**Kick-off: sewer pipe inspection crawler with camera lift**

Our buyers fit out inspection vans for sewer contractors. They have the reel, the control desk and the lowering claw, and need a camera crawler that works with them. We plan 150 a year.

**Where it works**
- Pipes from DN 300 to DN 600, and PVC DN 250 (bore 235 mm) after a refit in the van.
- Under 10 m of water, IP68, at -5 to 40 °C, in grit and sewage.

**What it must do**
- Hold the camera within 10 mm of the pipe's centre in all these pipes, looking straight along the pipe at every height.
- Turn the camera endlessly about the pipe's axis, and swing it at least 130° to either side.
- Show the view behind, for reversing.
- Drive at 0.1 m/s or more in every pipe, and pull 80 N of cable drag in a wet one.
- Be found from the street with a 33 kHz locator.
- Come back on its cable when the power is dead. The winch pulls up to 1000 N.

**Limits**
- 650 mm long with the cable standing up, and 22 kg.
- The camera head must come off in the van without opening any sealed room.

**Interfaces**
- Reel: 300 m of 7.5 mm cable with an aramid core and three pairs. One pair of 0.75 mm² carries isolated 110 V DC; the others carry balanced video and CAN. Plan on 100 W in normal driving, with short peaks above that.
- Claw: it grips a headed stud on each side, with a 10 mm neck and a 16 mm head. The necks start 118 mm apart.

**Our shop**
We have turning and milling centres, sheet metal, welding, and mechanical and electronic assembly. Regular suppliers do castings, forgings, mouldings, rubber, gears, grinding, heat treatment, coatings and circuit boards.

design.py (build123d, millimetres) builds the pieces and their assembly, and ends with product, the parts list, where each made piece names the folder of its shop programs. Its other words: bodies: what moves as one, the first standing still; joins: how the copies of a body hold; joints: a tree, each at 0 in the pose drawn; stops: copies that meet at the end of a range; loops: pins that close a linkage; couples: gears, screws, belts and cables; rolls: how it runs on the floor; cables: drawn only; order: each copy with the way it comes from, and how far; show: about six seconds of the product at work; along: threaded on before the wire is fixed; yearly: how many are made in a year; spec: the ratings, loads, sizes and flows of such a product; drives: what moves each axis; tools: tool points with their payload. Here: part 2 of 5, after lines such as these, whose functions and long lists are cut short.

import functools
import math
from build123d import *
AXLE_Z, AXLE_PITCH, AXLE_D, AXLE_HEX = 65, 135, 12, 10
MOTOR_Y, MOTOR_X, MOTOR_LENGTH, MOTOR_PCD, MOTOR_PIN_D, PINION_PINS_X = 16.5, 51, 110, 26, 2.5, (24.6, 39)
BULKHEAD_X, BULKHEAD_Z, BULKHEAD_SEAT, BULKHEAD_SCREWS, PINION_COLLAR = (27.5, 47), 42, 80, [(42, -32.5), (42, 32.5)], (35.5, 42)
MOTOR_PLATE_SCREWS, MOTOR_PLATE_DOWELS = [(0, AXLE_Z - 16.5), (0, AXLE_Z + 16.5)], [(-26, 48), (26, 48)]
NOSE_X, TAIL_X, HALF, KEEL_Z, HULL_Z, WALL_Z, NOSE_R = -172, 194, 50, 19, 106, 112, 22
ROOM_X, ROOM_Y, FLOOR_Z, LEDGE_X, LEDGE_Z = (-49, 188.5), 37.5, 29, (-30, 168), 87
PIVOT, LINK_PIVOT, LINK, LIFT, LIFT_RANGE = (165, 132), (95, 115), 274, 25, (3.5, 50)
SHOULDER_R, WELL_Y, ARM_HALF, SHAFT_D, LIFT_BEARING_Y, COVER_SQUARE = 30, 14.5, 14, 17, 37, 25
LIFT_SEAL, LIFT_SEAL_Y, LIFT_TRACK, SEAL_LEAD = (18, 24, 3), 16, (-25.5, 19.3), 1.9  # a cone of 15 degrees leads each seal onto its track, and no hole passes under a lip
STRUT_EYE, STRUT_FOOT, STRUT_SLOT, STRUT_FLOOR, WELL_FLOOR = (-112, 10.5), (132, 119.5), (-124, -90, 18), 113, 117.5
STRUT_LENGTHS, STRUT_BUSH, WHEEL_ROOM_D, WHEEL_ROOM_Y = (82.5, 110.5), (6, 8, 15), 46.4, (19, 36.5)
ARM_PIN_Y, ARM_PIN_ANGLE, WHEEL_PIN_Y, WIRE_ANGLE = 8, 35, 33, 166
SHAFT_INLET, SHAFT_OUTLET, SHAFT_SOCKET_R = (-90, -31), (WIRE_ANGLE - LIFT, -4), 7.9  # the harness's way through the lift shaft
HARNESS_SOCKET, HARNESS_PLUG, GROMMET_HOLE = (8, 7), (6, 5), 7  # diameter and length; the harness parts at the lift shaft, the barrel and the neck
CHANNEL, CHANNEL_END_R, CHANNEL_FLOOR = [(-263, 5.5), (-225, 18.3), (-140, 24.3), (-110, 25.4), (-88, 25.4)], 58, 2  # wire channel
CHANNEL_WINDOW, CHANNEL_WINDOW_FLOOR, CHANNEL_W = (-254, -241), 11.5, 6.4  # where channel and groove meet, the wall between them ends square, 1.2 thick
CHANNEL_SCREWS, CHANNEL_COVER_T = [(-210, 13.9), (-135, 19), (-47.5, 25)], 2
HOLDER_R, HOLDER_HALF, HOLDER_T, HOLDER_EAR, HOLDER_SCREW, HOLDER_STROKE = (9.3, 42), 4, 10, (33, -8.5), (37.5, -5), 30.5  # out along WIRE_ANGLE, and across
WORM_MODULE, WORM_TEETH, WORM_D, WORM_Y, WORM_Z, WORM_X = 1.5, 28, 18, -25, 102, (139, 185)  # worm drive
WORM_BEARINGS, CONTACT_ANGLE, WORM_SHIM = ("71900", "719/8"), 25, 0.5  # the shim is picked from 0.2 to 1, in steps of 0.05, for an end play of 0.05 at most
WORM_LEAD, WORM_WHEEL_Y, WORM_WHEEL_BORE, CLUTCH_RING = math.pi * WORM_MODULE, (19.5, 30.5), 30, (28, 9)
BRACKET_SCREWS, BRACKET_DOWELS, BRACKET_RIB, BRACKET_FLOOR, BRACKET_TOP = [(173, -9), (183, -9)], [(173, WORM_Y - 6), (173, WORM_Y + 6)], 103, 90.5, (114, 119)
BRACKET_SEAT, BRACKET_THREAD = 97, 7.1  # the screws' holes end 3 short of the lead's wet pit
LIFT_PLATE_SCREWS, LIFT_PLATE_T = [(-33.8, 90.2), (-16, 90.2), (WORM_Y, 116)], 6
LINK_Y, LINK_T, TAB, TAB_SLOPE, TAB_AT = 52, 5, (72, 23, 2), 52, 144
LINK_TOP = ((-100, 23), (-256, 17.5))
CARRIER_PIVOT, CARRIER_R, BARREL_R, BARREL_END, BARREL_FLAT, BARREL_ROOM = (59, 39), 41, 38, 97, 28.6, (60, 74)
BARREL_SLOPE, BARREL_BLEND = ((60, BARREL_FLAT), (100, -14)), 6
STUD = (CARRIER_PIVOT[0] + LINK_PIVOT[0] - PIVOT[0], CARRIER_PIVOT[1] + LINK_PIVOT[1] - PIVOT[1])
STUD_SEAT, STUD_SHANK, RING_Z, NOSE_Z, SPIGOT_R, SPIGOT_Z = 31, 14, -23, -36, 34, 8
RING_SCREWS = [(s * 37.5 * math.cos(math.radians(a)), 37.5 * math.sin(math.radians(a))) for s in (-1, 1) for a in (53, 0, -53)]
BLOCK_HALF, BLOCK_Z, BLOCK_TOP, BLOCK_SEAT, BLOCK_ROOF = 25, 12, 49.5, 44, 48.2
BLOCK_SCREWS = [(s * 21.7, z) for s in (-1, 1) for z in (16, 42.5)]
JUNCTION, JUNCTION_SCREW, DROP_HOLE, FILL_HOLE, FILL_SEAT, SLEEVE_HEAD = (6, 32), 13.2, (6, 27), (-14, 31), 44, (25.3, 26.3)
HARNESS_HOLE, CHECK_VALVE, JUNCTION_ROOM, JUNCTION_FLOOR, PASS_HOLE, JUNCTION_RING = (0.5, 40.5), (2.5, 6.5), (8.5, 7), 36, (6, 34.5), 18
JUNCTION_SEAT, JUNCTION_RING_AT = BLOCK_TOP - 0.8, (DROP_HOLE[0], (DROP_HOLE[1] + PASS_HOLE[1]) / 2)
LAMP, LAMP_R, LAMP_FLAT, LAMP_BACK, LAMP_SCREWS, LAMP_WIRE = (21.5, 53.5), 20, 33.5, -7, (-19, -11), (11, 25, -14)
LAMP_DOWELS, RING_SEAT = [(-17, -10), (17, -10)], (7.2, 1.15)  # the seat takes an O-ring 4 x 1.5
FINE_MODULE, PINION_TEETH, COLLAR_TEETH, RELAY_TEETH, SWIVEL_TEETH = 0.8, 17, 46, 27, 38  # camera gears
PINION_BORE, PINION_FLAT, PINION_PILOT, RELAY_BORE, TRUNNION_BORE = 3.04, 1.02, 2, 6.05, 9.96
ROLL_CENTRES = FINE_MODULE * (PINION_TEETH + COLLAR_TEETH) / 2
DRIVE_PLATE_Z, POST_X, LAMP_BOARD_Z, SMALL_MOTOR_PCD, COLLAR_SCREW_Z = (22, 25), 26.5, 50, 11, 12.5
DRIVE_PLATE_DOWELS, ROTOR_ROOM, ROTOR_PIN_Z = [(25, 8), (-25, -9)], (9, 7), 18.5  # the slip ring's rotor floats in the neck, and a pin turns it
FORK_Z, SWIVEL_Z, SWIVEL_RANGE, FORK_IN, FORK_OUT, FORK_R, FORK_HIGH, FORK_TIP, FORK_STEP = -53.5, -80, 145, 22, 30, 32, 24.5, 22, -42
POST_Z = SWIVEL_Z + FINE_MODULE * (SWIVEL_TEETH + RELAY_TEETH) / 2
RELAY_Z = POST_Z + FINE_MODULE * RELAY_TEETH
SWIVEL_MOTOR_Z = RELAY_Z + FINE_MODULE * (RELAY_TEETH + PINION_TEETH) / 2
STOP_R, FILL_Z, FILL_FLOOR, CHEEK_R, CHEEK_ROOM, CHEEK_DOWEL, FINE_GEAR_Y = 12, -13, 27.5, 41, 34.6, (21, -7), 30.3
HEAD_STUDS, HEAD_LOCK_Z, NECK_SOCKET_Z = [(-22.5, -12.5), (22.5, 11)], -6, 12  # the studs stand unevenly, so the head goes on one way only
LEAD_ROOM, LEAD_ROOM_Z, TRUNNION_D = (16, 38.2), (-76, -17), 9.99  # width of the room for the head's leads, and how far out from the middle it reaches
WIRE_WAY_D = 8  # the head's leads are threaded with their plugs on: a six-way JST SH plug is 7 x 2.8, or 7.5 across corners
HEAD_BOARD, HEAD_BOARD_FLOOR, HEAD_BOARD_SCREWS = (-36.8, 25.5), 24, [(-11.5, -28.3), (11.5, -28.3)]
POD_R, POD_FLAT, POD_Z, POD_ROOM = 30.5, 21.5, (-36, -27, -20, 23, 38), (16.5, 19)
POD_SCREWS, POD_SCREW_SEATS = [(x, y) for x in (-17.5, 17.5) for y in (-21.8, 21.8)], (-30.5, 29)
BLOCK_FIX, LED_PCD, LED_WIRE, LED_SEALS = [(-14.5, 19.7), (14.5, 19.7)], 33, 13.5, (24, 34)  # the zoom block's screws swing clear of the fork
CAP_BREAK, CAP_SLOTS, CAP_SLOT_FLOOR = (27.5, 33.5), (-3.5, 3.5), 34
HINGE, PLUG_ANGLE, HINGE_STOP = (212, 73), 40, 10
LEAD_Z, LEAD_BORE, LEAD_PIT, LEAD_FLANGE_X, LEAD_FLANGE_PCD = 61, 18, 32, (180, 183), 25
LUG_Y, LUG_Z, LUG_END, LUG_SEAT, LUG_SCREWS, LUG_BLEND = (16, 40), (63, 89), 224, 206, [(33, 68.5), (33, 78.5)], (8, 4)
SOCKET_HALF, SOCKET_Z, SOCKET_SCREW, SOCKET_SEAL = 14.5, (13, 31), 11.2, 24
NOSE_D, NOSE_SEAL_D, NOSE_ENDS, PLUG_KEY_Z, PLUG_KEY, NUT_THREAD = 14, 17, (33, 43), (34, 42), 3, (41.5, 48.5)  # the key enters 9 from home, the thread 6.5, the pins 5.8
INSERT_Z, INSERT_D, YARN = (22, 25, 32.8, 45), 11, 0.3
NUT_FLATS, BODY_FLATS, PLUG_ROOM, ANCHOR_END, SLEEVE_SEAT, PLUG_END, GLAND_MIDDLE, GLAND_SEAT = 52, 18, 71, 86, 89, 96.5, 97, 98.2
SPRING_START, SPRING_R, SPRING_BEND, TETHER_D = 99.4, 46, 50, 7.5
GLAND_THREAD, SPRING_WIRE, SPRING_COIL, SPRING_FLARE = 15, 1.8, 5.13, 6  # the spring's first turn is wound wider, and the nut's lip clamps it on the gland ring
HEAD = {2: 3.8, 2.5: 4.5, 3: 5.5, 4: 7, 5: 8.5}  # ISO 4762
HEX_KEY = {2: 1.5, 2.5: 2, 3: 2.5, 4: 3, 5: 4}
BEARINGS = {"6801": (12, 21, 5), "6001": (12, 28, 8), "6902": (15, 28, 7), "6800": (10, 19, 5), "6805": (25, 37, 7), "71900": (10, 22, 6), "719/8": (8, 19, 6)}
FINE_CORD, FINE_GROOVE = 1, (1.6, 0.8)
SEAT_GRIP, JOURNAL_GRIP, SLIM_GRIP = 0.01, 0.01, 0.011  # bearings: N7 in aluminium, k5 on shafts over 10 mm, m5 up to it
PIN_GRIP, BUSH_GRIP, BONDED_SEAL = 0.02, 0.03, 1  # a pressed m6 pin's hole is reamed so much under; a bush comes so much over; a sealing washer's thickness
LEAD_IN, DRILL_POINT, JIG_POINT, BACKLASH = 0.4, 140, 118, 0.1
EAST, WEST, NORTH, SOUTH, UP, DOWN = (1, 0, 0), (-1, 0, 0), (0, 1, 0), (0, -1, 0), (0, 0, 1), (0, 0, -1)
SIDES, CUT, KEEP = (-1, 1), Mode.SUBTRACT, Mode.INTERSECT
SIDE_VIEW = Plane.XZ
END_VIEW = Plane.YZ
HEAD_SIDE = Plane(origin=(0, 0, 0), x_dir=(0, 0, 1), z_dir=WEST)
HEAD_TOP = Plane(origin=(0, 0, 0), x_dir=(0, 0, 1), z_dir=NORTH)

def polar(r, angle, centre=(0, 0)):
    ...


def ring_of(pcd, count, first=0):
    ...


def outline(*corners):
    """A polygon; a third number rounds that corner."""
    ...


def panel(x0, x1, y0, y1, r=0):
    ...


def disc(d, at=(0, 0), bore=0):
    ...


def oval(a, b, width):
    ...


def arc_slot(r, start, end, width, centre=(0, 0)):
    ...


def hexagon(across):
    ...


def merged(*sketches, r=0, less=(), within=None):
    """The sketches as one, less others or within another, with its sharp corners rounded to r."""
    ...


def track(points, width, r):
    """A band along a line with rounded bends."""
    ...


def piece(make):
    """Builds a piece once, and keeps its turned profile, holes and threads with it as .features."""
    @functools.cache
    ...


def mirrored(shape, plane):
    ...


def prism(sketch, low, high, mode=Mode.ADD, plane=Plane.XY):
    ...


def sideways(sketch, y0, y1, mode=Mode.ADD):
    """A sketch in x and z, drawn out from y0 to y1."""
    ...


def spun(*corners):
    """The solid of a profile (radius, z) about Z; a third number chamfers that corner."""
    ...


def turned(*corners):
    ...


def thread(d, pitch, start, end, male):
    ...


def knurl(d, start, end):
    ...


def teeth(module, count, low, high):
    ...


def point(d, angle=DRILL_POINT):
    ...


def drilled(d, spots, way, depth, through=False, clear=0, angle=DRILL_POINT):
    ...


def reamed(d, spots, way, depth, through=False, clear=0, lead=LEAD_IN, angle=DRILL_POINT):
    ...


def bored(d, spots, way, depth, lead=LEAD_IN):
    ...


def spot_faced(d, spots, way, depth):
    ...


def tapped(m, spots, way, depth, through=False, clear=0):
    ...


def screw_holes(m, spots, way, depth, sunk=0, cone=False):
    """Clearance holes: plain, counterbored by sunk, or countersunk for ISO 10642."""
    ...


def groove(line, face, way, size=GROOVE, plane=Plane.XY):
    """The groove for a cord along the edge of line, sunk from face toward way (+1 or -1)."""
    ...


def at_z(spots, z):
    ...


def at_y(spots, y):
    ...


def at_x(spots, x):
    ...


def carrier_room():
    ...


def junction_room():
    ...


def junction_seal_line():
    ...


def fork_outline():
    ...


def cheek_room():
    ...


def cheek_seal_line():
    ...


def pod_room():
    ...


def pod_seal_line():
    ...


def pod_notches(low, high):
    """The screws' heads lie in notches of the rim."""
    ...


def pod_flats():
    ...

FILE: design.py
@piece
def make_drive_motor_plate():
    """X and Y are the crawler's y and z, Z its x."""
    low, high, shafts = BULKHEAD_X[1], MOTOR_X, [(s * MOTOR_Y, AXLE_Z) for s in SIDES]
    with BuildPart() as plate:
        prism(panel(-33, 33, BULKHEAD_Z + 1.5, LEDGE_Z - 0.5, 4), low, high)
        bored(18, at_z(shafts, high), DOWN, 2.2)
        drilled(16, at_z(shafts, high), DOWN, high - low, through=True)
        screw_holes(3, [(y + dy, z + dz, low) for y, z in shafts for dy, dz in ring_of(MOTOR_PCD, 4, 45)], UP, high - low, cone=True)
        screw_holes(4, at_z(MOTOR_PLATE_SCREWS, high), DOWN, high - low)
        reamed(3.03, at_z(MOTOR_PLATE_DOWELS, low), UP, high - low, through=True)
    return plate.part


@piece
def make_pinion_shaft():
    """It takes the teeth's load in its own two bearings; the gearhead gives only torque. Z is the crawler's x."""
    (low, high), (front, back), nose, journal = BULKHEAD_X, PINION_COLLAR, 3.995, (BEARINGS["6001"][0] + JOURNAL_GRIP) / 2
    with BuildPart() as shaft:
        turned((0, 14), (nose, 14, 0.4), (nose, low), (journal, low, 0.3), (journal, front), (7.2, front), (7.2, back), (journal, back), (journal, high, 0.4), (0, high))
        reamed(8.05, [(0, 0, high)], DOWN, 12.5)
        for x, r in zip(PINION_PINS_X, (nose, 7.2)):
            reamed(MOTOR_PIN_D, [(r, 0, x)], WEST, 2 * r, through=True, lead=0)
    return shaft.part


# ================================================================ lift
def bracket_outline(r=0):
    """In the crawler's y and z. The horn on top takes the third screw, so the worm's thrust falls between the screws."""
    top, horn = BRACKET_TOP
    return outline((-37, LEDGE_Z, r), (-4.5, LEDGE_Z, r), (-4.5, BRACKET_RIB, r), (-13, BRACKET_RIB, 1.6 * r), (-13, top, r), (WORM_Y + 5, top, 1.6 * r), (WORM_Y + 5, horn, r / 2),
                   (WORM_Y - 5, horn, r / 2), (WORM_Y - 5, top, 1.6 * r), (-37, top, r))


@piece
def make_worm_bracket():
    """Both outer rings slide in their H7 seats. The rear bearing is the smaller, so it passes the front seat untouched."""
    (front, back), ((_, seat, wide), (_, rear_seat, _)), end = WORM_X, (BEARINGS[size] for size in WORM_BEARINGS), ROOM_X[1] - 1
    room = (front + WORM_SHIM + wide, back - wide)
    with BuildPart() as bracket:
        prism(bracket_outline(), front, end, plane=END_VIEW)
        prism(outline((front, -37), (end, -37, 3), (end, -4.5), (front, -4.5)), LEDGE_Z, BRACKET_TOP[1], KEEP)
        prism(panel(*room, -50, -13.6, 3.2), BRACKET_FLOOR, 120, CUT)
        prism(panel(*room, -50, 0), BRACKET_RIB, 120, CUT)
        prism(panel(room[0], end, -50, 0), BRACKET_TOP[0], 120, CUT)
        bored(seat, [(front, WORM_Y, WORM_Z)], EAST, room[1] - front, lead=0.3)
        bored(rear_seat, [(room[1], WORM_Y, WORM_Z)], EAST, wide, lead=0.5)
        drilled(15, [(back, WORM_Y, WORM_Z)], EAST, end - back, through=True)
        screw_holes(4, at_z(BRACKET_SCREWS, BRACKET_RIB), DOWN, BRACKET_RIB - LEDGE_Z, sunk=BRACKET_RIB - BRACKET_SEAT)
        reamed(4.05, at_z(BRACKET_DOWELS, LEDGE_Z), UP, BRACKET_FLOOR - LEDGE_Z, through=True)  # dowels that take the worm's thrust
        tapped(3, at_x(LIFT_PLATE_SCREWS[:2], front), EAST, 7.5)
        tapped(3, at_x(LIFT_PLATE_SCREWS[2:], front), EAST, room[0] - front, through=True)
    return bracket.part


@piece
def make_lift_motor_plate():
    """X and Y are the crawler's y and z."""
    axis = (WORM_Y, WORM_Z)
    with BuildPart() as plate:
        prism(bracket_outline(2), 0, LIFT_PLATE_T)
        prism(disc(17, axis), LIFT_PLATE_T - 0.4, LIFT_PLATE_T, CUT)
        reamed(10, at_z([axis], 0), UP, LIFT_PLATE_T, through=True)
        screw_holes(2, [(*polar(8.5, a, axis), LIFT_PLATE_T) for a in (30, 150, 270)], DOWN, LIFT_PLATE_T, sunk=LIFT_PLATE_T - 2.5)
        screw_holes(3, at_z(LIFT_PLATE_SCREWS, LIFT_PLATE_T), DOWN, LIFT_PLATE_T)
    return plate.part


WORM_HALF, WORM_COLLAR_R, WORM_PIN_Z, WORM_SLOT = 11, 6.5, -16, (2.8, 4.4)


def worm_thread(r):
    """Half the thickness of the worm's thread at a radius, without backlash."""
    return WORM_LEAD / 4 - (r - WORM_D / 2) * math.tan(math.radians(20))


@piece
def make_worm():
    """Z runs to the rear from the point under the lift shaft. Its two angular-contact bearings face each other, and take the thrust; the motor's pin slides in a slot, and gives only torque."""
    front, back, wide = WORM_X[0] + WORM_SHIM - PIVOT[0], WORM_X[1] - PIVOT[0], BEARINGS[WORM_BEARINGS[0]][2]
    tip, root, (journal, tail) = WORM_D / 2 + WORM_MODULE, WORM_D / 2 - 1.25 * WORM_MODULE, ((BEARINGS[size][0] + SLIM_GRIP) / 2 for size in WORM_BEARINGS)
    (slot, long), collar = WORM_SLOT, WORM_COLLAR_R
    gap = lambda r: WORM_LEAD / 2 + BACKLASH / 2 - worm_thread(r)
    with BuildPart() as worm:
        turned((0, front), (journal, front, 0.5), (journal, front + wide), (collar, front + wide), (collar, -WORM_HALF, 0.5), (tip, -WORM_HALF), (tip, WORM_HALF),
               (tail + 1.5, WORM_HALF, 0.5), (tail + 1.5, back - wide), (tail, back - wide), (tail, back, 0.5), (0, back))
        section = Face(Wire.make_polygon([(r, 0, s * gap(r)) for r, s in ((root, -1), (tip + 0.3, -1), (tip + 0.3, 1), (root, 1))]))
        turn = Solid.sweep(section, Wire(Edge.make_helix(WORM_LEAD, WORM_LEAD, WORM_D / 2)), is_frenet=True)
        for k in range(-4, 3):
            add(Pos(0, 0, (k + 0.5) * WORM_LEAD) * turn, mode=CUT)
        reamed(6.02, [(0, 0, front)], UP, 13.5)
        prism(oval((0, WORM_PIN_Z - (long - slot) / 2), (0, WORM_PIN_Z + (long - slot) / 2), slot), -collar, collar, CUT, END_VIEW)
    return worm.part


@piece
def make_worm_wheel_hub():
    """Z is the distance from the middle plane. The wheel is centred on its rim, and is driven only by the clutch ring on its step."""
    r, step, rim, low, end = SHAFT_D / 2, CLUTCH_RING[0] / 2, WORM_WHEEL_BORE / 2 - 0.02, WORM_WHEEL_Y[0], WHEEL_ROOM_Y[1] - 0.3
    with BuildPart() as hub:
        turned((r + 0.8, low), (step, low, 0.5), (step, low + CLUTCH_RING[1]), (rim, low + CLUTCH_RING[1], 0.3), (rim, end, 0.3), (r, end, 0.4), (r, low + SEAL_LEAD + 0.5))
        reamed(4, [(0, -rim, WHEEL_PIN_Y)], NORTH, 2 * rim, through=True, lead=0)
    return hub.part


@piece
def make_lift_shaft():
    """Z points to the left; X is the crawler's x. It goes in from the right: its thinner end passes the left seal, and the right seal follows over the other end."""
    r, thick, (right, left) = SHAFT_D / 2 - 0.015, LIFT_SEAL[0] / 2 - 0.015, LIFT_TRACK
    journal, end = (BEARINGS["6902"][0] + JOURNAL_GRIP) / 2, LIFT_BEARING_Y + BEARINGS["6902"][2]
    radial = lambda skin, angle, z: dict(spots=[(*polar(skin, angle), z)], way=(*polar(-1, angle), 0))
    with BuildPart() as shaft:
        turned((0, SHAFT_OUTLET[1] - 2 + point(9)), (4.5, SHAFT_OUTLET[1] - 2), (4.5, -end), (journal, -end, 0.5), (journal, -LIFT_BEARING_Y), (r, -LIFT_BEARING_Y, 0.4), (r, right - SEAL_LEAD), (thick, right),
               (thick, left), (r, left + SEAL_LEAD), (r, LIFT_BEARING_Y, 0.4), (journal, LIFT_BEARING_Y), (journal, end, 0.5), (0, end))
        reamed(4, **radial(thick, ARM_PIN_ANGLE - LIFT, ARM_PIN_Y), depth=2 * thick, through=True, lead=0)
        reamed(4, **radial(r, -90, WHEEL_PIN_Y), depth=2 * r, through=True, lead=0)
        drilled(GROMMET_HOLE, **radial(r, *SHAFT_INLET), depth=r - 2, through=True)
        spot_faced(HARNESS_SOCKET[0], **radial(thick, *SHAFT_OUTLET), depth=thick - SHAFT_SOCKET_R + HARNESS_SOCKET[1])
    return shaft.part


@piece
def make_pivot_cover():
    """Z is the distance from the middle plane."""
    foot, r = LIFT_BEARING_Y + BEARINGS["6902"][2] + 0.2, BEARINGS["6902"][1] / 2 - 0.02
    with BuildPart() as cover:
        turned((0, foot + 2), (11, foot + 2), (11, foot), (r, foot, 0.5), (r, 46), (r - 1.15, 46), (r - 1.15, 48), (r, 48), (r, HALF), (21, HALF), (21, HALF + 3.5, 0.5), (0, HALF + 3.5))
        screw_holes(2.5, at_z(ring_of(COVER_SQUARE * math.sqrt(2), 4, 45), HALF + 3.5), DOWN, 3.5, sunk=2.3)
    return cover.part


def channel_line():
    return [*CHANNEL, polar(CHANNEL_END_R, WIRE_ANGLE)]


def holder_pocket(start, more=0):
    """The plug's holder is laid in here, clear of the shoulder, and is pushed home from here."""
    return Rot(0, 0, WIRE_ANGLE) * panel(start, HOLDER_R[1] + HOLDER_STROKE + 3.5 + more, HOLDER_EAR[1] - 0.3 - more, HOLDER_HALF + 0.2 + more, 3.2 + more)


def channel_cover_outline(less=0):
    """It lies clear of the shoulder, and of the top block, so it comes off with the arm in place."""
    start = Vector(CHANNEL[0]) + (Vector(CHANNEL[1]) - Vector(CHANNEL[0])) * 0.2
    return merged(track([tuple(start)[:2], *channel_line()[1:]], 9 - less, 14), holder_pocket(36.5 + less / 2, 1.3 - less / 2), *[disc(6.6 - less, at) for at in CHANNEL_SCREWS])


@piece
def make_upper_arm():
    """From the lift axis: the nose lies on -X, Z points to the left."""
    nose, hub = 7.5, 29
    with BuildPart() as arm:
        side = outline((-LINK - 11.6, 4, nose - 0.05), (-LINK - 6.5, -10.3, nose - 0.05), (-228, 8.5, 30), (-142, 13, 12), (-112, 2.2, 7), (-99, 14.3, 6.2), (-41, 0, 20), (3.4, -16.2, 13.5), (hub - 1.2, 10.6, 2), (hub - 10, 27.3, 22), (-39, 36.5, 6), (-222, 25.5, 30))
        prism(side, -ARM_HALF, ARM_HALF)
        chamfer(arm.edges().filter_by(Plane.XY), 1)
        prism(panel(*STRUT_SLOT[:2], -8.2, 8.2, 4.2), -STRUT_SLOT[2], 10, CUT, SIDE_VIEW)  # slot for the gas spring
        prism(oval((0, 0), (0, 40), 11), -12, 70, CUT, Plane(origin=(-LINK, 3.5, 0), x_dir=DOWN, z_dir=(*polar(1, 31), 0)))  # the harness leaves by this groove
        prism(channel_cover_outline(), -ARM_HALF, CHANNEL_COVER_T - ARM_HALF, CUT)
        tapped(2, at_z(CHANNEL_SCREWS, CHANNEL_COVER_T - ARM_HALF), UP, 5.5)
        holder_way = Rot(0, 0, WIRE_ANGLE) * panel(0, HOLDER_R[1], -HOLDER_HALF - 0.2, HOLDER_HALF + 0.2)
        prism(merged(track(channel_line(), CHANNEL_W, 14), holder_pocket(HOLDER_EAR[0] - 2.5), holder_way), -ARM_HALF, CHANNEL_FLOOR, CUT)
        sideways(oval(*[(x, CHANNEL_FLOOR - CHANNEL_W / 2) for x in CHANNEL_WINDOW], CHANNEL_W), CHANNEL_WINDOW_FLOOR, 40, CUT)
        tapped(3, [world(Rot(0, 0, WIRE_ANGLE), *HOLDER_SCREW, CHANNEL_FLOOR)], UP, 7)
        bored(LIFT_SEAL[0], [(0, 0, -ARM_HALF)], UP, 2 * ARM_HALF + 0.5)
        reamed(6 - PIN_GRIP, at_z([STRUT_EYE], ARM_HALF), DOWN, 2 * ARM_HALF, through=True)
        tapped(5, [(-LINK, 0, ARM_HALF)], DOWN, 2 * ARM_HALF, through=True)
        reamed(4, [(*polar(hub, ARM_PIN_ANGLE), ARM_PIN_Y)], (*polar(-1, ARM_PIN_ANGLE), 0), hub + 20, through=True, lead=0, clear=2)
    return arm.part


@piece
def make_channel_cover():
    with BuildPart() as strip:
        prism(channel_cover_outline(0.4), 0, CHANNEL_COVER_T)
        screw_holes(2, at_z(CHANNEL_SCREWS, 0), UP, CHANNEL_COVER_T, cone=True)
    return strip.part


@piece
def make_plug_holder():
    """In the arm's axes, turned to the shaft's socket. It clocks the harness's plug and carries it under the shoulder; its screw goes in only when the plug is home, and locks it."""
    (near, far), (ear, side), half, top, axis = HOLDER_R, HOLDER_EAR, HOLDER_HALF, CHANNEL_FLOOR - HOLDER_T, SHAFT_OUTLET[1]
    with BuildPart() as holder:
        prism(outline((near, -half, 0.5), (ear, -half, 2.1), (ear, side, 2), (far, side, 2), (far, half, 2), (near, half, 0.5)), top, CHANNEL_FLOOR)
        prism(panel(near - 1, far + 1, -1.6, 1.6), top, axis + 1.6, CUT)  # the cable is laid in from the side
        spot_faced(HARNESS_PLUG[0] + 0.1, [(near, 0, axis)], EAST, SHAFT_SOCKET_R + HARNESS_PLUG[1] - near)
        screw_holes(3, at_z([HOLDER_SCREW], top), UP, HOLDER_T)
    return holder.part


@piece
def make_lower_link():
    """From the rear stud: the front stud lies on -X."""
    with BuildPart() as link:
        prism(outline((11.8, -11.9, 10.3), (9.2, 9.3, 10.3), (*LINK_TOP[0], 60), (*LINK_TOP[1], 30), (-LINK - 13.4, 6.6, 10.3), (-LINK - 6.8, -13.6, 10.3), (-250, -4.6, 30), (-100, 3, 60)), 0, LINK_T)
        reamed(10, [(0, 0, LINK_T), (-LINK, 0, LINK_T)], DOWN, LINK_T, through=True, lead=0)
    return link.part


@piece
def make_guard_tab():
    long, wide, thick = TAB
    with BuildPart() as tab:
        prism(outline((-long / 2, 0), (long / 2, 0), (long / 2, wide, 4), (-long / 2, wide, 4)), 0, thick)
    return tab.part


CLIP_Y = LINK_Y + LINK_T + 0.3


def stud(seat, shank):
    """Z is the distance from the middle plane; the shank is knurled and pressed in, and the groove takes a DIN 6799 clip."""
    with BuildPart() as pin:
        knurl(8.03, seat - shank + 1, seat - shank / 2)
        turned((0, seat - shank), (4.015, seat - shank, 0.6), (4.015, seat), (6.5, seat), (6.5, LINK_Y - 1.1, 0.3), (3.97, LINK_Y - 1.1), (3.97, CLIP_Y), (3, CLIP_Y), (3, CLIP_Y + 0.8), (3.97, CLIP_Y + 0.8), (3.97, CLIP_Y + 3, 0.6), (0, CLIP_Y + 3))
    return pin.part


@piece
def make_rear_stud():
    return stud(HALF, 7.5)


@piece
def make_front_stud():
    return stud(STUD_SEAT, STUD_SHANK)


# ================================================================ carrier
def barrel_slope():
    """What the slope and its blend take off the barrel."""
    (z0, y0), (z1, y1) = BARREL_SLOPE
    slope = Plane(origin=(0, y0, z0), z_dir=(0, z1 - z0, y0 - y1))
    with BuildPart() as wedge:
        prism(disc(2 * BARREL_R), 0, 2 * BARREL_END)
        split(bisect_by=slope, keep=Keep.BOTTOM)
        fillet(wedge.edges().filter_by(GeomType.ELLIPSE), BARREL_BLEND)
    with BuildPart() as waste:
        prism(disc(2 * CARRIER_R), 2 * BLOCK_Z, BARREL_END + 1)
        add(wedge.part, mode=CUT)
    return waste.part


@piece
def make_carrier_barrel():
    with BuildPart() as barrel:
        turned((0, SPIGOT_Z + 0.5), (SPIGOT_R, SPIGOT_Z + 0.5), (SPIGOT_R, 0, 0.8), (CARRIER_R, 0, 0.4), (CARRIER_R, 13), (BARREL_R, 16), (BARREL_R, BARREL_END, 5), (0, BARREL_END))
        prism(panel(BLOCK_Z, BARREL_END, BARREL_FLAT, 50), -50, 50, CUT, HEAD_SIDE)
        add(barrel_slope(), mode=CUT)
        prism(carrier_room(), SPIGOT_Z, BARREL_ROOM[0], CUT)
        prism(merged(disc(67), within=panel(-40, 40, -40, 3), r=8.5), *BARREL_ROOM, CUT)
        prism(panel(-17, 17, 0, 26.8, 4.2), SPIGOT_Z, BLOCK_Z, CUT)  # way for the upper lamps' leads
        tapped(3, at_z(RING_SCREWS, 0), UP, 8)
        tapped(3, at_y(BLOCK_SCREWS, BARREL_FLAT), SOUTH, 6)
        spot_faced(HARNESS_SOCKET[0], at_y([DROP_HOLE], BARREL_FLAT), SOUTH, HARNESS_SOCKET[1])
        drilled(6, at_y([DROP_HOLE], BARREL_FLAT), SOUTH, 11, through=True)
        reamed(CHECK_VALVE[0], at_y([FILL_HOLE], BARREL_FLAT), SOUTH, 14, through=True, lead=0.2)
    return barrel.part


NECK_BEARINGS = (-28, 1)


@piece
def make_carrier_front():
    r, seat = SPIGOT_R - 0.03, (BEARINGS["6805"][1] - SEAT_GRIP) / 2
    with BuildPart() as front:
        turned((19, NOSE_Z, 0.5), (32.5, NOSE_Z, 2), (32.5, RING_Z), (CARRIER_R, RING_Z, 0.8), (CARRIER_R, 0, 0.4), (r, 0), (r, 2.5), (r - 1.55, 2.5), (r - 1.55, 5.2), (r, 5.2), (r, SPIGOT_Z, 0.6), (seat, SPIGOT_Z, 0.5), (seat, NECK_BEARINGS[1]),
               (16.5, NECK_BEARINGS[1]), (16.5, NECK_BEARINGS[0] + 7), (seat, NECK_BEARINGS[0] + 7), (seat, NOSE_Z + 7), (19, NOSE_Z + 7))
        for s in SIDES:
            prism(panel(-50, 50, *sorted((s * LAMP_FLAT, s * 50))), RING_Z, LAMP_BACK + 1, CUT)
            prism(disc(14, STUD), *sorted((s * STUD_SEAT, s * 50)), CUT, HEAD_SIDE)
            reamed(8, [(s * STUD_SEAT, STUD[1], STUD[0])], (-s, 0, 0), STUD_SHANK + 0.3)
            tapped(3, [(0, s * LAMP_FLAT, z) for z in LAMP_SCREWS], (0, -s, 0), 6.5)
            reamed(3 - PIN_GRIP, at_y(LAMP_DOWELS, s * LAMP_FLAT), (0, -s, 0), 5)
            lead_holes = [(t * LAMP_WIRE[0], s * LAMP_FLAT, LAMP_WIRE[2]) for t in SIDES]
            spot_faced(RING_SEAT[0], lead_holes, (0, -s, 0), RING_SEAT[1])
            drilled(3, lead_holes, (0, -s, 0), LAMP_FLAT - LAMP_WIRE[1])
        drilled(4, [(s * LAMP_WIRE[0], t * LAMP_WIRE[1], SPIGOT_Z) for s in SIDES for t in SIDES], DOWN, SPIGOT_Z - LAMP_WIRE[2] + 2)
        screw_holes(3, at_z(RING_SCREWS, RING_Z), UP, -RING_Z)
        tapped(2.5, at_z(ring_of(47, 6), NOSE_Z), UP, 6.5)
        tapped(3, [(s * POST_X, 0, SPIGOT_Z) for s in SIDES], DOWN, 7)
        reamed(4 - PIN_GRIP, at_z(DRIVE_PLATE_DOWELS, SPIGOT_Z), DOWN, 7)
    return front.part


@piece
def make_seal_ring():
    with BuildPart() as ring:
        prism(disc(55, bore=30), NOSE_Z - 2.5, NOSE_Z)
        screw_holes(2.5, at_z(ring_of(47, 6), NOSE_Z - 2.5), UP, 2.5)
    return ring.part


@piece
def make_top_block():
    """The harness's plug is passed through it, and is mated on the barrel in the open; screwed down, the block lies on the plug's back and seals it in."""
    z, y = CARRIER_PIVOT
    with BuildPart() as block:
        prism(outline((BLOCK_Z + 0.3, BARREL_FLAT), (z + 2, BARREL_FLAT, 6), (z + 10.5, y - 1, 8), (z + 2, BLOCK_TOP), (BLOCK_Z + 0.3, BLOCK_TOP)), -BLOCK_HALF, BLOCK_HALF, plane=HEAD_SIDE)
        prism(panel(48, 90, -14.3, 14.3, 3.2), BARREL_FLAT, BLOCK_ROOF, CUT, HEAD_TOP)
        across = JUNCTION[0]
        prism(oval((JUNCTION[1] - 8, across), (JUNCTION[1] + 8, across), 22.4), JUNCTION_SEAT, BLOCK_TOP, CUT, HEAD_TOP)
        prism(junction_room(), JUNCTION_FLOOR, BLOCK_TOP, CUT, HEAD_TOP)  # room for the harness's slack
        groove(junction_seal_line(), JUNCTION_SEAT, -1, FINE_GROOVE, HEAD_TOP)
        groove(disc(JUNCTION_RING, JUNCTION_RING_AT[::-1]), BARREL_FLAT, 1, FINE_GROOVE, HEAD_TOP)
        prism(oval(DROP_HOLE[::-1], PASS_HOLE[::-1], GROMMET_HOLE + 0.2), BARREL_FLAT, BARREL_FLAT + HARNESS_PLUG[1] + 0.05, CUT, HEAD_TOP)
        prism(oval(DROP_HOLE[::-1], PASS_HOLE[::-1], 3.2), BARREL_FLAT, JUNCTION_FLOOR, CUT, HEAD_TOP)
        prism(panel(FILL_HOLE[1] - 5.5, FILL_HOLE[1] + 5.5, FILL_HOLE[0] - 4.2, FILL_HOLE[0] + 4.2, 2.1), FILL_SEAT, BLOCK_TOP, CUT, HEAD_TOP)
        for x, along in BLOCK_SCREWS:
            prism(oval((along, x), (along, 1.5 * x), 6.2), BLOCK_SEAT, BLOCK_TOP, CUT, HEAD_TOP)
        prism(disc(RING_SEAT[0], FILL_HOLE[::-1]), BARREL_FLAT, BARREL_FLAT + RING_SEAT[1], CUT, HEAD_TOP)
        screw_holes(3, at_y(BLOCK_SCREWS, BLOCK_SEAT), SOUTH, BLOCK_SEAT - BARREL_FLAT)
        drilled(GROMMET_HOLE, at_y([PASS_HOLE], JUNCTION_FLOOR), SOUTH, JUNCTION_FLOOR - BARREL_FLAT, through=True)
        tapped(4, at_y([FILL_HOLE], FILL_SEAT), SOUTH, FILL_SEAT - BARREL_FLAT, through=True)
        tapped(2.5, [(across, JUNCTION_SEAT, JUNCTION[1] + s * JUNCTION_SCREW) for s in SIDES], SOUTH, 5)
        drilled(4.5, [(across, BLOCK_TOP, z - 2.5)], SOUTH, BLOCK_TOP - BLOCK_ROOF, through=True)
        drilled(GROMMET_HOLE, at_z([HARNESS_HOLE], 48), DOWN, 14, angle=JIG_POINT)  # the harness's plug passes through it
        for s in SIDES:
            reamed(10, [(s * BLOCK_HALF, y, z)], (-s, 0, 0), BLOCK_HALF - 14.3, through=True)
    return block.part


@piece
def make_pivot_sleeve():
    """Z is the distance from the middle plane. Its screw clamps it to the arm, and the top block turns on it."""
    under, face = SLEEVE_HEAD
    with BuildPart() as sleeve:
        turned((2.55, ARM_HALF), (3.98, ARM_HALF, 0.2), (3.98, under), (7, under), (7, face, 0.3), (2.55, face))
    return sleeve.part


@piece
def make_junction_cover():
    with BuildPart() as cover:
        prism(oval((-8, 0), (8, 0), 22), 0, 1)
        screw_holes(2.5, [(s * JUNCTION_SCREW, 0, 1) for s in SIDES], DOWN, 1)
    return cover.part


LAMP_FLOOR, LAMP_SCREW_SEAT, LAMP_CUP_FLOOR = -11.5, 58, -2.5

@piece
def make_lamp_housing():
    x, y = LAMP
    with BuildPart() as housing:
        prism(merged(oval((-x, y), (x, y), 2 * LAMP_R), less=[outline((0, y + 10, 4.2), (14, y + 24), (-14, y + 24))]), RING_Z, LAMP_BACK)
        chamfer(housing.edges().group_by(Axis.Z)[-1], 0.8)
        bored(30, [(s * x, y, RING_Z) for s in SIDES], UP, LAMP_FLOOR - RING_Z)
        screw_holes(3, [(s * x, y, LAMP_BACK) for s in SIDES], DOWN, LAMP_BACK - LAMP_FLOOR, cone=True)
        screw_holes(3, [(0, y + LAMP_R, z) for z in LAMP_SCREWS], SOUTH, 2 * LAMP_R, sunk=y + LAMP_R - LAMP_SCREW_SEAT)
        drilled(3, [(s * LAMP_WIRE[0], LAMP_FLAT, LAMP_WIRE[2]) for s in SIDES], NORTH, 12.5, through=True)
        reamed(3.03, at_y(LAMP_DOWELS, LAMP_FLAT), NORTH, 3.2, lead=0.3)
    return housing.part


@piece
def make_lamp_cup():
    """Z points forward from the housing's face."""
    back = RING_Z - LAMP_FLOOR + 0.2
    with BuildPart() as cup:
        turned((0, back), (4, back, 0.4), (4, -6), (14.97, -6, 0.5), (14.97, -4), (13.85, -4), (13.85, -2), (14.97, -2), (14.97, 0), (19.5, 0, 0.4), (19.5, 5, 0.4), (16.2, 5), (16.2, 6.6), (17, 6.6), (17, 11, 0.7), (14.6, 11), (14.6, 10.2), (12.5, 10.2), (12.5, LAMP_CUP_FLOOR), (0, LAMP_CUP_FLOOR))
        thread(34, 1, 11, 6.6, male=True)
        tapped(3, [(0, 0, back)], UP, 6.2)
        drilled(3, [(8, 0, LAMP_CUP_FLOOR)], DOWN, 3.5, through=True)
    return cup.part


@piece
def make_lamp_bezel():
    with BuildPart() as bezel:
        turned((17, 5.3), (19, 5.3, 0.4), (19, 15.5, 0.6), (13, 15.5, 0.4), (13, 14), (15.1, 14), (15.1, 12), (17.1, 12), (17.1, 10.4), (17, 10.4))
        thread(34, 1, 5.3, 10.4, male=False)
        knurl(38, 5.8, 15)
    return bezel.part


@piece
def make_neck():
    """Only the front bearing's own seat is tight; the rest slides through both bearings."""
    tight, r, seat, end = (BEARINGS["6805"][0] + JOURNAL_GRIP) / 2, BEARINGS["6805"][0] / 2 - 0.01, NECK_BEARINGS[0] + BEARINGS["6805"][2], DRIVE_PLATE_Z[0] - 0.5
    with BuildPart() as neck:
        turned((4, FORK_Z + NECK_SOCKET_Z), (12.4, FORK_Z - 2), (12.4, FORK_Z - 4.6), (14.97, FORK_Z - 4.6, 0.5), (14.97, FORK_Z - 3.2), (13.85, FORK_Z - 3.2), (13.85, FORK_Z - 1.2), (14.97, FORK_Z - 1.2), (14.97, FORK_Z), (29.5, FORK_Z), (29.5, FORK_Z + 5, 0.5), (20.5, FORK_Z + 5),
               (20.5, NOSE_Z - 3.2, 0.5), (14, NOSE_Z - 3.2), (14, NECK_BEARINGS[0], 0.5), (tight, NECK_BEARINGS[0]), (tight, seat), (r, seat + 1), (r, end, 0.6),
               (ROTOR_ROOM[0] / 2, end, 0.4), (ROTOR_ROOM[0] / 2, end - ROTOR_ROOM[1]), (4, end - ROTOR_ROOM[1]))
        reamed(2.5 - PIN_GRIP, [(0, -r, ROTOR_PIN_Z)], NORTH, r - ROTOR_ROOM[0] / 2 + 0.5, through=True, lead=0)
        reamed(5 - PIN_GRIP, at_z(HEAD_STUDS, FORK_Z + 5), DOWN, 5, through=True, lead=0.2)
        drilled(3.1, [(0, r, COLLAR_SCREW_Z)], SOUTH, 0.76, angle=JIG_POINT)  # dimple for the collar's set screw
    return neck.part


@piece
def make_head_stud():
    """From the fork's back face. A cone-point screw bears on the front flank of its groove, and draws the head onto the neck."""
    r, z = 2.48, HEAD_LOCK_Z
    with BuildPart() as pin:
        turned((0, z - 3), (r, z - 3, 0.5), (r, z - 1.18), (1.5, z - 0.2), (1.5, z + 1), (r, z + 1.98), (r, -1), (2.505, 0), (2.505, 5), (3.5, 5), (3.5, 6.2, 0.3), (0, 6.2))
    return pin.part


@piece
def make_collar_gear():
    r, tip, low, high = BEARINGS["6805"][0] / 2 + 0.015, FINE_MODULE * (COLLAR_TEETH + 2) / 2, SPIGOT_Z + 0.05, DRIVE_PLATE_Z[0] - 0.5
    with BuildPart() as gear:
        turned((r, low, 0.3), (14.2, low), (14.2, low + 1), (16.5, low + 1), (16.5, high - 5), (tip, high - 5), (tip, high), (r, high, 0.3))
        teeth(FINE_MODULE, COLLAR_TEETH, high - 5, high)
        tapped(3, [(-16.5, 0, COLLAR_SCREW_Z)], EAST, 5, through=True)
    return gear.part


def fine_gear(count, bore):
    tip = FINE_MODULE * (count + 2) / 2
    turned((bore / 2, 0, 0.3) if bore > PINION_PILOT else (bore / 2, 0), (tip, 0), (tip, 4), (bore / 2, 4))
    teeth(FINE_MODULE, count, 0, 4)


@piece
def make_pinion():
    with BuildPart() as gear:
        fine_gear(PINION_TEETH, PINION_PILOT)
        prism(merged(disc(PINION_BORE), within=panel(-2, PINION_FLAT, -2, 2)), 0, 4, CUT)  # for the motor's 3 mm shaft with its flat
    return gear.part


@piece
def make_relay_gear():
    with BuildPart() as gear:
        fine_gear(RELAY_TEETH, RELAY_BORE)
    return gear.part


@piece
def make_swivel_gear():
    with BuildPart() as gear:
        fine_gear(SWIVEL_TEETH, TRUNNION_BORE)
        reamed(2.5 - PIN_GRIP, [(STOP_R, 0, 4)], DOWN, 4, through=True, lead=0)
    return gear.part


SLIP_RING_SCREWS = ring_of(19, 3, 270)


@piece
def make_drive_plate():
    """It comes off its dowels with the slip ring's lead left whole, which slips out of the slot; the slip ring then passes through collar gear and bearings with the neck."""
    low, high = DRIVE_PLATE_Z
    with BuildPart() as plate:
        prism(merged(disc(66), within=panel(-40, 40, -40, 13.5), r=9), low, high)
        prism(panel(-2.1, 2.1, 0, 20), low, high, CUT)
        bored(12.5, [(0, 0, high)], DOWN, high - low + 0.5)
        reamed(4.03, at_z(DRIVE_PLATE_DOWELS, high), DOWN, high - low, through=True, lead=0)
        reamed(6, [(0, -ROLL_CENTRES, high)], DOWN, high - low, through=True, lead=0)
        screw_holes(2, [(s * SMALL_MOTOR_PCD / 2, -ROLL_CENTRES, low) for s in SIDES], UP, high - low, cone=True)
        screw_holes(3, [(s * POST_X, 0, high) for s in SIDES], DOWN, high - low)
        tapped(2, at_z(SLIP_RING_SCREWS, high), DOWN, high - low, through=True)
        drilled(6, [(s * 19, -18, high) for s in SIDES], DOWN, high - low, through=True)
    return plate.part


# ================================================================ camera head
WIRE_BORE, WIRE_ENTRY, WIRE_SLOT_FLOOR, SPIGOT_DEPTH = (-13, SWIVEL_MOTOR_Z), (0, -10.5), 19, 5


@piece
def make_fork():
    with BuildPart() as fork:
        prism(merged(merged(disc(2 * FORK_R), panel(-50, 50, -FORK_HIGH, FORK_HIGH), r=5.2), within=panel(-FORK_OUT, FORK_OUT, -50, 50)), SWIVEL_Z - FORK_TIP, 0)
        prism(merged(fork_outline(), panel(FORK_STEP, 0, -40, 40)), -40, 40, KEEP, HEAD_SIDE)
        prism(merged(disc(68, (-64, 0)), panel(-130, -64, -30, 30), within=panel(-120, 0, -FORK_IN, FORK_IN), r=4.2), -40, 40, CUT, HEAD_TOP)
        bored(30, [(0, 0, 0)], DOWN, SPIGOT_DEPTH)
        reamed(5.02, at_z(HEAD_STUDS, 0), DOWN, 3.5 - HEAD_LOCK_Z)
        for s, (x, y) in zip(SIDES, HEAD_STUDS):  # the lock screws are reached from below and above, with the head shut
            tapped(4, [(x, s * FORK_HIGH, HEAD_LOCK_Z)], (0, -s, 0), FORK_HIGH - abs(y), through=True, clear=1)
        for s in SIDES:  # under the cheeks
            inward = (-s, 0, 0)
            groove(cheek_seal_line(), -s * FORK_OUT, s, FINE_GROOVE, HEAD_SIDE)
            bored(BEARINGS["6800"][1] - SEAT_GRIP, [(s * FORK_OUT, 0, SWIVEL_Z)], inward, 5)
            spot_faced(15.5, [(s * (FORK_OUT - 5), 0, SWIVEL_Z)], inward, 0.3)  # clear of the inner ring
            bored(12.4, [(s * (FORK_OUT - 5), 0, SWIVEL_Z)], inward, 2.2, lead=0)
            drilled(10.3, [(s * FORK_OUT, 0, SWIVEL_Z)], inward, FORK_OUT - FORK_IN, through=True)
            prism(disc(6, (POST_Z, 0)), *sorted((-s * FORK_OUT, -s * (FORK_OUT - 1.5))), CUT, HEAD_SIDE)
            tapped(3, [(s * (FORK_OUT - 1.5), 0, POST_Z)], inward, 4.25)
            reamed(2.5 - PIN_GRIP, [(s * FORK_OUT, -s * CHEEK_DOWEL[0], CHEEK_DOWEL[1])], inward, 3.5)
        prism(arc_slot(STOP_R, 180 - SWIVEL_RANGE, 180 + SWIVEL_RANGE, 2.9, (SWIVEL_Z, 0)), FORK_OUT - 2, FORK_OUT, CUT, HEAD_SIDE)
        reamed(6 - PIN_GRIP, [(-FORK_OUT, 0, RELAY_Z)], EAST, 5.6)
        spot_faced(16.3, [(FORK_OUT, 0, SWIVEL_MOTOR_Z)], WEST, 2 * FORK_OUT - 3)
        reamed(6, [(-FORK_OUT, 0, SWIVEL_MOTOR_Z)], EAST, 3, through=True, lead=0)
        screw_holes(2, [(-FORK_OUT, s * SMALL_MOTOR_PCD / 2, SWIVEL_MOTOR_Z) for s in SIDES], EAST, 3, cone=True)
        prism(panel(HEAD_BOARD[0] - 12.3, HEAD_BOARD[0] + 12.6, -15.4, 15.4, 1.6), -FORK_OUT, -HEAD_BOARD_FLOOR, CUT, HEAD_SIDE)
        tapped(2, at_x(HEAD_BOARD_SCREWS, HEAD_BOARD_FLOOR), WEST, 4.5)
        drilled(WIRE_WAY_D, at_x([WIRE_BORE], FORK_OUT), WEST, FORK_OUT + WIRE_WAY_D / 2)
        prism(oval((SWIVEL_MOTOR_Z, 0), WIRE_BORE[::-1], 4.4), -FORK_OUT, -WIRE_SLOT_FLOOR, CUT, HEAD_SIDE)
        drilled(WIRE_WAY_D, at_z([WIRE_ENTRY], -SPIGOT_DEPTH), DOWN, -SPIGOT_DEPTH - WIRE_BORE[1])
        prism(disc(18.4, (FILL_Z, 0)), FILL_FLOOR, 40, CUT, HEAD_TOP)
        tapped(6, [(0, FILL_FLOOR, FILL_Z)], SOUTH, 8.5)
        reamed(CHECK_VALVE[0], [(0, FILL_FLOOR, FILL_Z)], SOUTH, FILL_FLOOR - 7, through=True, lead=0)
    return fork.part


@piece
def make_fill_plug():
    with BuildPart() as plug:
        turned((0, -8), (3, -8, 0.7), (3, -1.6), (2.3, -1.6), (2.3, 0), (9, 0), (9, 3, 0.4), (0, 3))
        thread(6, 1, -8, -1.6, male=True)
        prism(oval((-5.5, 0), (5.5, 0), 2.1), 1.6, 3, CUT)
    return plug.part


@piece
def make_cheek():
    """The left one, in the fork's axes; turned over it is the right one."""
    tip = SWIVEL_Z - FORK_TIP
    with BuildPart() as cheek:
        with BuildSketch(SIDE_VIEW):
            with BuildLine():
                Polyline((CHEEK_R, -56), (CHEEK_R, -6), (CHEEK_R - 2.2, 0.5), (0, 0.5), (0, tip - 1), (33.5, tip - 1))
                Spline((33.5, tip - 1), (38.2, tip + 7), (40.4, SWIVEL_Z), (CHEEK_R, -56), tangents=[(1, 0.9), (0, 1)])
            make_face()
        revolve(axis=Axis.Z)
        prism(fork_outline(), FORK_OUT, 50, KEEP, HEAD_SIDE)
        prism(cheek_room(), FORK_OUT, CHEEK_ROOM, CUT, HEAD_SIDE)
        prism(oval(*[(z, 0) for z in LEAD_ROOM_Z], LEAD_ROOM[0]), FORK_OUT, LEAD_ROOM[1], CUT, HEAD_SIDE)
        screw_holes(3, [(-CHEEK_R, 0, POST_Z)], EAST, CHEEK_R - LEAD_ROOM[1], cone=True)
        reamed(2.55, at_x([CHEEK_DOWEL], -FORK_OUT), WEST, 2.6)
    return cheek.part


@piece
def make_cheek_post():
    with BuildPart() as post:
        turned((1.6, 0), (2.99, 0, 0.3), (2.99, LEAD_ROOM[1] - FORK_OUT + 1.4, 0.3), (1.6, LEAD_ROOM[1] - FORK_OUT + 1.4))
    return post.part


@piece
def make_pod():
    """From the swivel axis."""
    front, back = POD_Z[2:4]
    with BuildPart() as pod:
        turned((15, front), (POD_R, front, 0.4), (POD_R, back, 0.3), (15, back))
        pod_flats()
        prism(pod_room(), front, back, CUT)
        for z, way in ((front, 1), (back, -1)):
            groove(pod_seal_line(), z, way, FINE_GROOVE)
            tapped(2.5, at_z(POD_SCREWS, z), (0, 0, way), 7)
        for s in SIDES:
            reamed(TRUNNION_BORE, [(s * POD_FLAT, 0, 0)], (-s, 0, 0), POD_FLAT - POD_ROOM[0], through=True)
        screw_holes(2, at_x(BLOCK_FIX, -POD_FLAT), EAST, POD_FLAT - POD_ROOM[0], cone=True)
    return pod.part


@piece
def make_pod_cap():
    front, back = POD_Z[3:]
    with BuildPart() as cap:
        turned((0, front), (POD_R, front, 0.3), (POD_R, front + 6), CAP_BREAK, (22, back), (0, back))
        for x, s in ((x, s) for x in CAP_SLOTS for s in SIDES):
            prism(oval((x, s * 22.5), (x, s * 32), 2.2), CAP_SLOT_FLOOR, back, CUT)
        pod_flats()
        prism(pod_room(), front, front + 7, CUT)
        pod_notches(POD_SCREW_SEATS[1], back)
        screw_holes(2.5, at_z(POD_SCREWS, front), UP, POD_SCREW_SEATS[1] - front)
    return cap.part


@piece
def make_light_ring():
    front, back = POD_Z[1:3]
    with BuildPart() as ring:
        turned((19.2, front), (POD_R + 0.5, front, 0.3), (POD_R + 0.5, back, 0.3), (10, back), (10, front + 4), (19.2, front + 4))
        pod_flats()
        groove(disc(LED_SEALS[1]), front + 4, 1, FINE_GROOVE)
        screw_holes(2.5, at_z(POD_SCREWS, front), UP, back - front)
        prism(oval((0, 0), (LED_WIRE, 0), 3.2), front, back, CUT)  # the LED ring's leads lie in this notch; their plug passes through the bore
    return ring.part


@piece
def make_pod_face():
    front, back = POD_Z[:2]
    with BuildPart() as face:
        turned((8.5, front, 0.3), (26, front), (POD_R + 0.5, front + 5), (POD_R + 0.5, back, 0.3), (10.05, back, 0.3), (10.05, front + 1.2), (8.5, front + 1.2))
        pod_flats()
        groove(disc(LED_SEALS[0]), back, -1, FINE_GROOVE)
        drilled(5.2, at_z(ring_of(LED_PCD, 6, 30), front), UP, back - front, through=True)
        pod_notches(front, POD_SCREW_SEATS[0])
        screw_holes(2.5, at_z(POD_SCREWS, POD_SCREW_SEATS[0]), UP, back - POD_SCREW_SEATS[0])
    return face.part


@piece
def make_wire_trunnion():
    """It slides through its bearing, and is tight only in the pod."""
    r, bore = TRUNNION_D / 2, WIRE_WAY_D / 2
    with BuildPart() as pin:
        turned((bore, POD_ROOM[0], 0.3), (r, POD_ROOM[0], 0.4), (r, FORK_OUT, 0.3), (bore, FORK_OUT, 0.4))
    return pin.part


@piece
def make_gear_trunnion():
    """As the wire trunnion, with a thread to pull it by."""
    r, end = TRUNNION_D / 2, FINE_GEAR_Y + 4
    with BuildPart() as pin:
        turned((0, POD_ROOM[0] + 0.1), (r, POD_ROOM[0] + 0.1, 0.4), (r, end, 0.3), (0, end))
        tapped(4, [(0, 0, end)], DOWN, 7)
    return pin.part


# ================================================================ tether: Z runs along the plug from the hinge
@piece
def make_left_lug():
    (inner, outer), (low, high) = LUG_Y, LUG_Z
    with BuildPart() as lug:
        sideways(outline((TAIL_X, low), (LUG_END, low, 1.5), (LUG_END, high, 11), (TAIL_X + LUG_BLEND[0], high, 12), (TAIL_X, high + LUG_BLEND[1])), -outer, -inner)
        chamfer(lug.edges().group_by(Axis.Y)[0], 0.8)
        reamed(10, at_y([HINGE], -inner), SOUTH, 8.5)
        reamed(4 - PIN_GRIP, [(HINGE[0] - HINGE_STOP, -inner, HINGE[1])], SOUTH, 9.5)
        screw_holes(4, [(LUG_END, -y, z) for y, z in LUG_SCREWS], WEST, LUG_END - TAIL_X, sunk=LUG_END - LUG_SEAT)
    return lug.part


@piece
def make_right_lug():
    return mirrored(make_left_lug(), Plane.XZ)


@piece
def make_lead_flange():
    """The gland is tightened in it on the bench. Z is the crawler's x."""
    (seat, face), r, rim = LEAD_FLANGE_X, LEAD_BORE / 2 - 0.03, LEAD_PIT / 2 - 0.25
    with BuildPart() as flange:
        turned((0, seat - 7), (r, seat - 7, 0.5), (r, seat - 4), (r - 1.15, seat - 4), (r - 1.15, seat - 2), (r, seat - 2), (r, seat), (rim, seat), (rim, face, 0.4), (0, face))
        tapped(8, [(0, 0, seat - 7)], UP, face - seat + 7, through=True)
        screw_holes(3, at_z(ring_of(LEAD_FLANGE_PCD, 3, 30), face), DOWN, face - seat)
    return flange.part


SOCKET_SCREWS = ring_of(2 * math.sqrt(2) * SOCKET_SCREW, 4, 45)


@piece
def make_socket_block():
    (low, high), h = SOCKET_Z, SOCKET_HALF
    with BuildPart() as block:
        prism(panel(-h, h, -h, h, 2.5), low, high)
        prism(merged(disc(27), panel(0, low, -11, 11)), -h, h, plane=HEAD_SIDE)
        prism(panel(-7.5, 7.5, -20, 20), -20, low, CUT)
        prism(arc_slot(HINGE_STOP, 91, 179, 4.3), -h, h, CUT, HEAD_SIDE)
        reamed(8 - PIN_GRIP, [(h, 0, 0)], WEST, 2 * h, through=True)
        bored(19, [(0, 0, high)], DOWN, high - INSERT_Z[0])
        groove(disc(SOCKET_SEAL), high, -1, FINE_GROOVE)
        drilled(7, [(0, 0, INSERT_Z[0])], DOWN, INSERT_Z[0] - low, through=True)
        tapped(2.5, at_z(SOCKET_SCREWS, high), DOWN, 6)
    return block.part


def plug_keyway(less=0):
    return panel(0, NOSE_D / 2 + 1.15 - less, less - PLUG_KEY / 2 - 0.03, PLUG_KEY / 2 + 0.03 - less)


@piece
def make_socket():
    z, guide, seal = SOCKET_Z[1], NOSE_D / 2 + 0.03, NOSE_SEAL_D / 2 + 0.03
    with BuildPart() as socket:
        turned((guide, INSERT_Z[1]), (9.48, INSERT_Z[1], 0.4), (9.48, z), (19.9, z), (19.9, z + 3), (10.9, z + 3), (10.9, z + 6), (12, z + 6), (12, 48, 1), (seal, 48, 0.5), (seal, NOSE_ENDS[1]), (guide, NOSE_ENDS[1], 0.4))
        prism(plug_keyway(), INSERT_Z[1], NOSE_ENDS[1], CUT)
        thread(24, 1.5, 48, z + 6, male=True)
        prism(panel(-SOCKET_HALF, SOCKET_HALF, -SOCKET_HALF, SOCKET_HALF, 2.5), 0, 60, KEEP)
        screw_holes(2.5, at_z(SOCKET_SCREWS, z + 3), DOWN, 3)
    return socket.part


def plug_key(less=0):
    """DIN 6885 A 3 x 3 x 8, in Y and Z."""
    return oval((0, PLUG_KEY_Z[0] + PLUG_KEY / 2), (0, PLUG_KEY_Z[1] - PLUG_KEY / 2), PLUG_KEY - less)


@piece
def make_plug_shell():
    """The key stands through its wall, and clocks the insert too."""
    (front, step), r, seal, bore = NOSE_ENDS, NOSE_D / 2, NOSE_SEAL_D / 2, INSERT_D / 2
    with BuildPart() as shell:
        turned((bore, front, 0.3), (r, front, 0.5), (r, step + 0.2), (seal, step + 0.2, 0.4), (seal, 44.5), (seal - 0.8, 44.5), (seal - 0.8, 46), (seal, 46), (seal, 48), (11, 48), (11, 54, 0.3), (10, 54), (10, 59.5), (8, 59.5), (8, 61.5), (9, 61.5),
               (9, 68, 0.7), (bore - 1, 68), (bore - 1, INSERT_Z[3]), (bore, INSERT_Z[3]))
        prism(plug_key(PIN_GRIP), r - 2, r + 1, CUT, END_VIEW)
        thread(18, 1, 68, 61.5, male=True)
    return shell.part


@piece
def make_coupling_nut():
    with BuildPart() as nut:
        turned((12.15, 37, 0.4), (15, 37, 0.5), (15, 57.5, 0.8), (13.2, 57.5), (13.2, 59, 0.3), (10.1, 59), (10.1, 54), (11.25, 54), (11.25, 51), (12.1, 51), (12.1, NUT_THREAD[1]), (12, NUT_THREAD[1]), (12, NUT_THREAD[0]), (12.15, NUT_THREAD[0]))
        thread(24, 1.5, *NUT_THREAD, male=False)
        knurl(30, 37.5, 51)
        prism(merged(disc(40), less=[hexagon(27)]), NUT_FLATS, 59, CUT)
    return nut.part


@piece
def make_plug_body():
    gland = GLAND_THREAD / 2
    with BuildPart() as body:
        turned((9.2, 59.5, 0.3), (13, 59.5, 0.5), (13, 63), (10.2, 86), (10.2, 91, 0.4), (gland - 0.8, 91), (gland - 0.8, 92.6), (gland, 92.6), (gland, PLUG_END, 0.7), (5, PLUG_END), (5, SLEEVE_SEAT), (4, SLEEVE_SEAT),
               (4, ANCHOR_END), (4.4, ANCHOR_END), (7.4, PLUG_ROOM), (9.1, PLUG_ROOM), (9.1, 69), (9, 69), (9, 61.7), (9.2, 61.7))
        thread(18, 1, 61.7, 69, male=False)
        thread(GLAND_THREAD, 1, PLUG_END, 92.6, male=True)
        prism(merged(disc(30), less=[panel(-BODY_FLATS / 2, BODY_FLATS / 2, -20, 20)]), ANCHOR_END, 91, CUT)
    return body.part


@piece
def make_anchor_cone():
    """It slides over the tether's jacket; the aramid is folded back over it, and a pull wedges both in the plug body. The yarn has room round it and behind it."""
    back, tip = PLUG_ROOM - 1.5, ANCHOR_END - 2
    with BuildPart() as cone:
        turned((3.8, back, 0.3), (7.4 - YARN, back, 0.6), (7.4 - YARN, PLUG_ROOM), (4.8 - YARN, tip), (3.8, tip, 0.3))
    return cone.part


@piece
def make_gland_nut():
    r, lip, mouth = GLAND_THREAD / 2, SPRING_START + SPRING_WIRE, SPRING_COIL + SPRING_WIRE / 2 + 0.07
    with BuildPart() as nut:
        turned((r, 91.3), (r + 0.3, 91), (9.7, 91, 0.8), (9.7, 103, 1.2), (mouth, 103, 0.4), (mouth, lip), (r - 0.5, lip), (r - 0.5, GLAND_SEAT), (r + 0.1, GLAND_SEAT), (r + 0.1, 96.6), (r, 96.6))
        thread(GLAND_THREAD, 1, 91.3, 96.6, male=False)
        prism(hexagon(17), 90, 104, KEEP)
    return nut.part


@piece
def make_gland_ring():
    """It presses the tether's seal, and carries the bend spring."""
    bore, r = TETHER_D / 2 + 0.35, GLAND_THREAD / 2 - 0.55
    with BuildPart() as ring:
        turned((bore, GLAND_SEAT), (r, GLAND_SEAT), (r, SPRING_START, 0.2), (bore, SPRING_START, 0.4))
    return ring.part


# ================================================================ bought parts
def socket_head(across, top, depth):
    prism(hexagon(across), top - depth, top, CUT)


def screw_size(name):
    return [float(v) for v in name.split(" M")[1].split("x")]


@functools.cache
def make_screw(name):
    """By its standard's name, such as ISO4762 M3x10."""
    kind, (m, length) = name.split()[0], screw_size(name)
    r, tip = m / 2, [(0, -length), (m / 2, -length, 0.12 * m)]
    with BuildPart() as screw:
        if kind == "ISO4762":
            add(spun(*tip, (r, 0), (HEAD[m] / 2, 0), (HEAD[m] / 2, m, 0.1 * m), (0, m)))
            socket_head(HEX_KEY[m], m, 0.55 * m)
        elif kind == "ISO10642":
            add(spun(*tip, (r, -0.62 * m), (1.12 * m, 0), (0, 0)))
            socket_head(0.63 * m, 0, 0.44 * m)
        elif kind == "ISO7380":
            add(spun(*tip, (r, 0), (0.95 * m, 0), (0.95 * m, 0.1 * m), (0.75 * m, 0.37 * m), (0.42 * m, 0.55 * m), (0, 0.55 * m)))
            socket_head(0.6 * m, 0.55 * m, 0.35 * m)
        else:
            add(spun(*[(0, -length), (m / 8, -length), (r, 3 * m / 8 - length)] if kind == "ISO4027" else tip, (r, 0), (0, 0)))
            socket_head(0.5 * m, 0, 0.4 * m)
    return screw.part
